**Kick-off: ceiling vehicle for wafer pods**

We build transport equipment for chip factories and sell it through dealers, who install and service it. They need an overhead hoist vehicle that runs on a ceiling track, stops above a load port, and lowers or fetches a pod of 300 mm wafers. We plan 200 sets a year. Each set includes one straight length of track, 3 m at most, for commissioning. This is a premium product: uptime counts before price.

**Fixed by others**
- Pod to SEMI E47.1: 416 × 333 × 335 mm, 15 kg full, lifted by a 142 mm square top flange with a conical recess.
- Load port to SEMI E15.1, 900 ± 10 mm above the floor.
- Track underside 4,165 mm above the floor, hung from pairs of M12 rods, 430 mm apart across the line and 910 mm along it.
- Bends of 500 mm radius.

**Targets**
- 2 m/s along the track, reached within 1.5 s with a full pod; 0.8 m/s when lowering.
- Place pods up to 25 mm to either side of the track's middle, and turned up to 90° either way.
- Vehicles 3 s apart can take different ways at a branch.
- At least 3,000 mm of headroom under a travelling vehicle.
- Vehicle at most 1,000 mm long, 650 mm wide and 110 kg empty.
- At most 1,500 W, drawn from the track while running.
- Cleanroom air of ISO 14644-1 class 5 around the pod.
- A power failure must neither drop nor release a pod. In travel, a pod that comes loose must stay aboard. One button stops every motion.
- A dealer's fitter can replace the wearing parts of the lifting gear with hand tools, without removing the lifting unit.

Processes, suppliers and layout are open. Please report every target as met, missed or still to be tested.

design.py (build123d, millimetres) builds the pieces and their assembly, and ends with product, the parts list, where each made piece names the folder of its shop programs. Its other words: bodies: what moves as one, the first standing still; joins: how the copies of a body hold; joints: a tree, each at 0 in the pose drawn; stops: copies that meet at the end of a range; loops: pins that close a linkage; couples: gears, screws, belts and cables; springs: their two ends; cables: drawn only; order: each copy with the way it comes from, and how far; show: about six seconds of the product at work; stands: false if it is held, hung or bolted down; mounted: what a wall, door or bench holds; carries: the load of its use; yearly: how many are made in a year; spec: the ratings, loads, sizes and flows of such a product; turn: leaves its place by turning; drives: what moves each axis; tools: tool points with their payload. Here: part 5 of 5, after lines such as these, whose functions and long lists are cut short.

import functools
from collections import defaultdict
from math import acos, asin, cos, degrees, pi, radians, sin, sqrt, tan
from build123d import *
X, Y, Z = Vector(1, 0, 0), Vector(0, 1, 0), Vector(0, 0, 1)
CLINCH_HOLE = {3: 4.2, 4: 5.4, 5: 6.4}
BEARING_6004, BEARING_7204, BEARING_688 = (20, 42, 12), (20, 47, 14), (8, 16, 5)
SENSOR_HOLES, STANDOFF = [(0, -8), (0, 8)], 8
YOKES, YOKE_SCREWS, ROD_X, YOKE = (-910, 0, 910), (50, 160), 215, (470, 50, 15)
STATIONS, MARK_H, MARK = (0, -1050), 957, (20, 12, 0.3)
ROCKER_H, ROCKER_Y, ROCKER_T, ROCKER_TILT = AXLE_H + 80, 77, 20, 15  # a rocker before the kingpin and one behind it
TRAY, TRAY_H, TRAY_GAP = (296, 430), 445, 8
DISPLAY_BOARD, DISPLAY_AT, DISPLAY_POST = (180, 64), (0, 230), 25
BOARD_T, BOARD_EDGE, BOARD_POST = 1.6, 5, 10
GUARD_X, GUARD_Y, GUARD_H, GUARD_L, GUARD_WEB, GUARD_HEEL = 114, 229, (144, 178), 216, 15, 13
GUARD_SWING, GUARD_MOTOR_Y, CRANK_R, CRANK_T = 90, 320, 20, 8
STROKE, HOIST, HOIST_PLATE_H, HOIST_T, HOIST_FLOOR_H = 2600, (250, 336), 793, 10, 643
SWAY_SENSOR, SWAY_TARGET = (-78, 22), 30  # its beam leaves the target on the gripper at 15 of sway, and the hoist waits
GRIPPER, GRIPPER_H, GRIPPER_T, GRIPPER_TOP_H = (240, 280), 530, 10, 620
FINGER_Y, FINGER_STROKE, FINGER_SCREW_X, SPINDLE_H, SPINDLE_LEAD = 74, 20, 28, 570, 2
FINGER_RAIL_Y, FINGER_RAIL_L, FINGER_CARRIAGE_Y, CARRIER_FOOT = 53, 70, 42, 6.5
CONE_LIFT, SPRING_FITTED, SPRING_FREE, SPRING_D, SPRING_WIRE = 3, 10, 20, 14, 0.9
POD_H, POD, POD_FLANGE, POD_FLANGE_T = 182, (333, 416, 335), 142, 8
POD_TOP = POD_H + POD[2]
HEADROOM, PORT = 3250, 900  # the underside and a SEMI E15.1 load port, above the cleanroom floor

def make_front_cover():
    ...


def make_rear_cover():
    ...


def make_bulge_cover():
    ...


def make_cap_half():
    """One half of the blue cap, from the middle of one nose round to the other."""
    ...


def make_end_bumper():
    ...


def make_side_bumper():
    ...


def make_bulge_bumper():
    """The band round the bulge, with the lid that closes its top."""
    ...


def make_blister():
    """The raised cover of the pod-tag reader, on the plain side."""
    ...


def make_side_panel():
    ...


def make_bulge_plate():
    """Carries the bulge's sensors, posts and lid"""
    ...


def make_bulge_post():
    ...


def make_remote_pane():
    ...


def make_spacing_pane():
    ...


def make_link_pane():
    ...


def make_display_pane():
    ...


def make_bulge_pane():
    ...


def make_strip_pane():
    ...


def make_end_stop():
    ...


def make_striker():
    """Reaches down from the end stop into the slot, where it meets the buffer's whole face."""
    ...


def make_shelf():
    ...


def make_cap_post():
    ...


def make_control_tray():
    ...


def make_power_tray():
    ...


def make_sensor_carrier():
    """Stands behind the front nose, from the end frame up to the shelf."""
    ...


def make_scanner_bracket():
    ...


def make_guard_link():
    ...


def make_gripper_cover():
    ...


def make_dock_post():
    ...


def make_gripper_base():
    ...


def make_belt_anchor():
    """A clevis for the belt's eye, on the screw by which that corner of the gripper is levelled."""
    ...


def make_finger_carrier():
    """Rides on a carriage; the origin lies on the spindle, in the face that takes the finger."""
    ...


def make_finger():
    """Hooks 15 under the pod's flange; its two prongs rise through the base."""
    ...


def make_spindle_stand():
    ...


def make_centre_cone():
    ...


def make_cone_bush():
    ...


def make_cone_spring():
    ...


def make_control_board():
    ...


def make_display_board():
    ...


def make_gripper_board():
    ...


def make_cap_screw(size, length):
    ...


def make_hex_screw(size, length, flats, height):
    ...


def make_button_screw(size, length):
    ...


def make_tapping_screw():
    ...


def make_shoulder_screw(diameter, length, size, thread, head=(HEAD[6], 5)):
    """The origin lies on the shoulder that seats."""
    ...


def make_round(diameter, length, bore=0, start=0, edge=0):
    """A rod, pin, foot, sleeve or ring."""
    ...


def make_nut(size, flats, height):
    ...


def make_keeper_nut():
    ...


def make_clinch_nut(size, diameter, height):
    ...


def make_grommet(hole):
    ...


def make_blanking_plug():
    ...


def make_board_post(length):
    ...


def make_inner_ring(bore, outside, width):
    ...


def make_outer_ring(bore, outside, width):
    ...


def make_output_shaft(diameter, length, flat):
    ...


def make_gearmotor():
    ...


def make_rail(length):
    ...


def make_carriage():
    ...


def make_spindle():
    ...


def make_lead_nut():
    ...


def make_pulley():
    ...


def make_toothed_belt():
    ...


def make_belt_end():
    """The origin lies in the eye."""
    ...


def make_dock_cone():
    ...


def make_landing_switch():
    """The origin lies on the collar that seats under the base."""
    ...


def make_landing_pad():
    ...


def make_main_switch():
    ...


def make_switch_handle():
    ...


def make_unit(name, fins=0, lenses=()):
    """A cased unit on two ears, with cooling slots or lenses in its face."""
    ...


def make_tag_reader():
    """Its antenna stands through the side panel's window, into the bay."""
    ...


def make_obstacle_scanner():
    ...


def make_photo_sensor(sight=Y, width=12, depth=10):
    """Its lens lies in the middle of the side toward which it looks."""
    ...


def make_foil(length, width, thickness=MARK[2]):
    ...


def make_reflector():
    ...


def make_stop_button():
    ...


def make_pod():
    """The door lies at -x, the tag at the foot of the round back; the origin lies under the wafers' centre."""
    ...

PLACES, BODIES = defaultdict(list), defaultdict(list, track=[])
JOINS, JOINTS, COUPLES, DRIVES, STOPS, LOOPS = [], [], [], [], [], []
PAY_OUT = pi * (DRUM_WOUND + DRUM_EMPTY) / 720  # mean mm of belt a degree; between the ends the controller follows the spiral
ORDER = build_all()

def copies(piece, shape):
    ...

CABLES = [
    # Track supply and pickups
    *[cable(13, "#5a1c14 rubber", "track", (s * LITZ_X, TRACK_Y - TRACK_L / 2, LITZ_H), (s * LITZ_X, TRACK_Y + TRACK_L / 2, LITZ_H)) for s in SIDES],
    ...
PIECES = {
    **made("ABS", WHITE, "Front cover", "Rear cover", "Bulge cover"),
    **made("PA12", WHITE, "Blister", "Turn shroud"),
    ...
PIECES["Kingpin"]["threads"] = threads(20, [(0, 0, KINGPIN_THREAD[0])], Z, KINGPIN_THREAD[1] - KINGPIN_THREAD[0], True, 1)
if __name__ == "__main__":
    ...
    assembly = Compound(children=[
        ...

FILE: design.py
        *copies("Guard motor shaft", make_output_shaft(8, 28, 19)),  # Guard motor shaft
        *copies("Cap screw M3x8", make_cap_screw(3, 8)),  # Cap screw M3x8
        *copies("Guard link", make_guard_link()),  # Guard link
        *copies("Link pin", make_shoulder_screw(6, 3.5, 5, 7.5)),  # Link pin
        *copies("Cap screw M4x6", make_cap_screw(4, 6)),  # Cap screw M4x6
        *copies("Control tray", make_control_tray()),  # Control tray
        *copies("Clinch nut M4", make_clinch_nut(4, 7.9, 2)),  # Clinch nut M4
        *copies("Servo drive", make_unit("Servo drive", fins=5)),  # Servo drive
        *copies("Small servo drive", make_unit("Small servo drive", fins=4)),  # Small servo drive
        *copies("Radio", make_unit("Radio")),  # Radio
        *copies("Board post 10", make_board_post(BOARD_POST)),  # Board post 10
        *copies("Control board", make_control_board()),  # Control board
        *copies("Cap screw M3x6", make_cap_screw(3, 6)),  # Cap screw M3x6
        *copies("Tray spacer", make_round(10, TRAY_GAP, 5.3)),  # Tray spacer
        *copies("Cap screw M5x18", make_cap_screw(5, 18)),  # Cap screw M5x18
        *copies("Shelf", make_shelf()),  # Shelf
        *copies("Button screw M5x10", make_button_screw(5, 10)),  # Button screw M5x10
        *copies("Sensor carrier", make_sensor_carrier()),  # Sensor carrier
        *copies("Remote receiver", make_unit("Remote receiver", lenses=[(0, 0, 12)])),  # Remote receiver
        *copies("Spacing sensor", make_unit("Spacing sensor", lenses=[(-35, 45, 30), (15, 45, 30)])),  # Spacing sensor
        *copies("Optical link", make_unit("Optical link", lenses=[(0, -20, 24), (0, 20, 24)])),  # Optical link
        *copies("Board post 25", make_board_post(DISPLAY_POST)),  # Board post 25
        *copies("Display board", make_display_board()),  # Display board
        *copies("Scanner bracket", make_scanner_bracket()),  # Scanner bracket
        *copies("Cap screw M3x5", make_cap_screw(3, 5)),  # Cap screw M3x5
        *copies("Obstacle scanner", make_obstacle_scanner()),  # Obstacle scanner
        *copies("Obstacle scanner lamp", make_round(10, 1.5, edge=0.5)),  # Obstacle scanner lamp
        *copies("End bumper", make_end_bumper()),  # End bumper
        *copies("Cap post", make_cap_post()),  # Cap post
        *copies("Power tray", make_power_tray()),  # Power tray
        *copies("Pickup regulator", make_unit("Pickup regulator", fins=14)),  # Pickup regulator
        *copies("Capacitor module", make_unit("Capacitor module")),  # Capacitor module
        *copies("Converter", make_unit("Converter", fins=6)),  # Converter
        *copies("Contactor", make_unit("Contactor")),  # Contactor
        *copies("Braking resistor", make_unit("Braking resistor", fins=4)),  # Braking resistor
        *copies("Terminal block", make_unit("Terminal block")),  # Terminal block
        *copies("Sway sensor", make_photo_sensor(Z, 18, 36)),  # Sway sensor
        *copies("Aisle sensor", make_photo_sensor(-X, 18, 36)),  # Aisle sensor
        *copies("Main switch", make_main_switch()),  # Main switch
        *copies("Switch handle", make_switch_handle()),  # Switch handle
        *copies("Cap screw M3x14", make_cap_screw(3, 14)),  # Cap screw M3x14
        *copies("Side panel", make_side_panel()),  # Side panel
        *copies("Grommet 16", make_grommet(16)),  # Grommet 16
        *copies("Standoff", make_round(CLINCH_HOLE[3], STANDOFF, 3)),  # Standoff
        *copies("Tag reader", make_tag_reader()),  # Tag reader
        *copies("Blanking plug", make_blanking_plug()),  # Blanking plug
        *copies("Blister", make_blister()),  # Blister
        *copies("Tapping screw", make_tapping_screw()),  # Tapping screw
        *copies("Bulge plate", make_bulge_plate()),  # Bulge plate
        *copies("Grommet 36", make_grommet(36)),  # Grommet 36
        *copies("Side sensor", make_unit("Side sensor")),  # Side sensor
        *copies("Port link", make_unit("Port link")),  # Port link
        *copies("Port link lamp", make_round(10, 1.5, edge=0.5)),  # Port link lamp
        *copies("Look-down scanner", make_unit("Look-down scanner")),  # Look-down scanner
        *copies("Bulge post", make_bulge_post()),  # Bulge post
        *copies("Button screw M4x6", make_button_screw(4, 6)),  # Button screw M4x6
        *copies("Front cover", make_front_cover()),  # Front cover
        *copies("Remote pane", make_remote_pane()),  # Remote pane
        *copies("Spacing pane", make_spacing_pane()),  # Spacing pane
        *copies("Link pane", make_link_pane()),  # Link pane
        *copies("Display pane", make_display_pane()),  # Display pane
        *copies("Light pipe", make_round(5, 9)),  # Light pipe
        *copies("Rear cover", make_rear_cover()),  # Rear cover
        *copies("Reflector", make_reflector()),  # Reflector
        *copies("Bulge cover", make_bulge_cover()),  # Bulge cover
        *copies("Bulge pane", make_bulge_pane()),  # Bulge pane
        *copies("Strip pane", make_strip_pane()),  # Strip pane
        *copies("Stop button", make_stop_button()),  # Stop button
        *copies("Button nut", make_nut(22, 28, 6)),  # Button nut
        *copies("Bulge bumper", make_bulge_bumper()),  # Bulge bumper
        *copies("Side bumper", make_side_bumper()),  # Side bumper
        *copies("Cap half", make_cap_half()),  # Cap half
        *copies("Gripper base", make_gripper_base()),  # Gripper base
        *copies("Cone bush", make_cone_bush()),  # Cone bush
        *copies("Cone spring", make_cone_spring()),  # Cone spring
        *copies("Centre cone", make_centre_cone()),  # Centre cone
        *copies("Finger rail", make_rail(FINGER_RAIL_L)),  # Finger rail
        *copies("Finger carriage", make_carriage()),  # Finger carriage
        *copies("Spindle", make_spindle()),  # Spindle
        *copies("Lead nut", make_lead_nut()),  # Lead nut
        *copies("Finger carrier", make_finger_carrier()),  # Finger carrier
        *copies("Finger", make_finger()),  # Finger
        *copies("Spindle stand", make_spindle_stand()),  # Spindle stand
        *copies("Outer ring 688", make_outer_ring(*BEARING_688)),  # Outer ring 688
        *copies("Inner ring 688", make_inner_ring(*BEARING_688)),  # Inner ring 688
        *copies("Grip motor", make_gearmotor()),  # Grip motor
        *copies("Grip motor shaft", make_output_shaft(8, 24, 19)),  # Grip motor shaft
        *copies("Cap screw M3x12", make_cap_screw(3, 12)),  # Cap screw M3x12
        *copies("Pulley", make_pulley()),  # Pulley
        *copies("Toothed belt", make_toothed_belt()),  # Toothed belt
        *copies("Landing switch", make_landing_switch()),  # Landing switch
        *copies("Landing pad", make_landing_pad()),  # Landing pad
        *copies("Gripper board", make_gripper_board()),  # Gripper board
        *copies("Belt anchor", make_belt_anchor()),  # Belt anchor
        *copies("Belt end", make_belt_end()),  # Belt end
        *copies("Levelling nut", make_nut(6, 10, 5.2)),  # Levelling nut
        *copies("Keeper nut", make_keeper_nut()),  # Keeper nut
        *copies("Hex screw M6x40", make_hex_screw(6, 40, 10, 4)),  # Hex screw M6x40
        *copies("Dock post", make_dock_post()),  # Dock post
        *copies("Dock cone", make_dock_cone()),  # Dock cone
        *copies("Sway target", make_foil(SWAY_TARGET, SWAY_TARGET)),  # Sway target
        *copies("Gripper cover", make_gripper_cover()),  # Gripper cover
        *copies("Pod", make_pod()),  # Pod
        *copies("End stop", make_end_stop()),  # End stop
        *copies("Striker", make_striker()),  # Striker
        *copies("Cap screw M6x20", make_cap_screw(6, 20)),  # Cap screw M6x20
        *copies("Cap screw M8x16", make_cap_screw(8, 16)),  # Cap screw M8x16
    ])

PORT_DROP = HEADROOM + POD_H - PORT
product = {
    "name": "Overhead hoist transport vehicle for 300 mm wafer pods",
    "yearly": 200,
    "pieces": PIECES,
    "bodies": BODIES,
    "joins": JOINS,
    "joints": JOINTS,
    "stops": STOPS,
    "loops": LOOPS,
    "couples": COUPLES,
    "drives": DRIVES,
    "springs": [{"copy": "Cone spring-1", "from": ["cone", [0, 0, GRIPPER_H - CONE_LIFT]], "to": ["gripper", [0, 0, GRIPPER_H - CONE_LIFT + SPRING_FITTED]]}],
    "tools": [{"on": "Gripper base-1", "at": [0, 0, POD_TOP], "payload_kg": 15}],
    # Rails
    #   track loop, 10 kHz 60 A: two litz cables, from the fab's inverter cabinet, which is left out
    #   300 V DC, 5 A: two 750 W pickups, by the main switch to their regulator; 2.5 mm2. Travel and hoist never run together, and either draws
    #     4.5 A from the bus at its peak; the capacitor module gives 160 J down to 240 V, which bridges a gap in the loop for 0.1 s
    #   24 V DC, 10 A: converter, by the terminal block to the control board's fuse; 5 V, 0.3 A: a regulator on each board
    #   24 V for the small motors, 3.3 A: from that fuse through the second poles of both contactors
    # Motors, brakes and encoders
    #   travel and hoist servos, 2.8 A, 8.5 A peak: Servo drive-1 and -2, orange 7 mm leads (1 mm2, with the brake pair), grey encoder leads
    #   turn and trim servos, 0.7 A, 2.1 A peak: Small servo drive-1 and -2, orange 5 mm hybrid leads with the encoder pairs
    #   both 24 V brakes, 0.3 A: the control board's "brakes" outputs, looped through the drives' motor plugs; commands by "drives" (RS-485)
    #   guard motors, 0.3 A: bridges on the control board, "front guard" and "rear loom"
    #   rocker actuators, 0.8 A: bridges on the control board, "front bogie" and "rear bogie", with the mark sensor, code reader and buffer switches
    #   finger motor, 1.1 A, and the shut sensor: gripper board, fed by "hoist" through the slip ring, the hollow drum shaft and the cores of two belts.
    #     Its supply passes the four landing switches in series, so the fingers cannot move under a hanging pod.
    # Sensors: each on the plug of its name; turn home, hoist limit and sway share "hoist", the pod and both guard sensors "bay sensors",
    #   the aisle sensor "rear loom". The track box has its own 24 V lead from the ceiling. There is no fan.
    # Stop: the button's opening contacts ("stop") feed the coils of both contactors ("contactors"), which cut all nine drives, and both brakes and the
    #   drives' torque-off inputs. Each coil is clamped at 28 V, so that the brakes bite in 20 ms.
    "cables": CABLES,
    "order": ORDER,
    "show": [
        {"move": {"front crank": GUARD_SWING, "rear crank": GUARD_SWING, "front rocker": 2 * ROCKER_TILT, "rear rocker": 2 * ROCKER_TILT}, "seconds": 0.5},
        {"move": {"travel": STATIONS[1]}, "seconds": 2},
        {"move": {"front crank": 0, "rear crank": 0, "trim": 20}, "seconds": 0.5},
        {"move": {"drums": 800 / PAY_OUT}, "seconds": 1},
        {"move": {"drums": PORT_DROP / PAY_OUT, "turn": 15}, "seconds": 2},
        {"move": {"rear finger": FINGER_STROKE}, "seconds": 0.5},
        {"move": {"rear finger": 0}, "seconds": 0.5},
        {"move": {"drums": 800 / PAY_OUT, "turn": 0}, "seconds": 2},
        {"move": {"drums": 0, "trim": 0}, "seconds": 1},
    ],
    "carries": [{"on": ["Finger-1", "Finger-2"], "newtons": 150}],
    "spec": {
        "grams": 173300, "volts": 300, "watts": 1500,
        "work": [{"drive": "drums", "by": "motor", "out": "belt 1", "travel": STROKE, "newtons": 150, "rated": 17000}],
        "loads": [{"on": "Guard-2", "newtons": 540, "way": [0, 0, -1], "at": [GUARD_X - 90, GUARD_Y - 8, GUARD_H[1]]}],  # the blow of 15 kg that fall 2
    },
    "stands": False,
    "mounted": [f"Ceiling rod-{k + 1}" for k in range(2 * len(YOKES))],
}
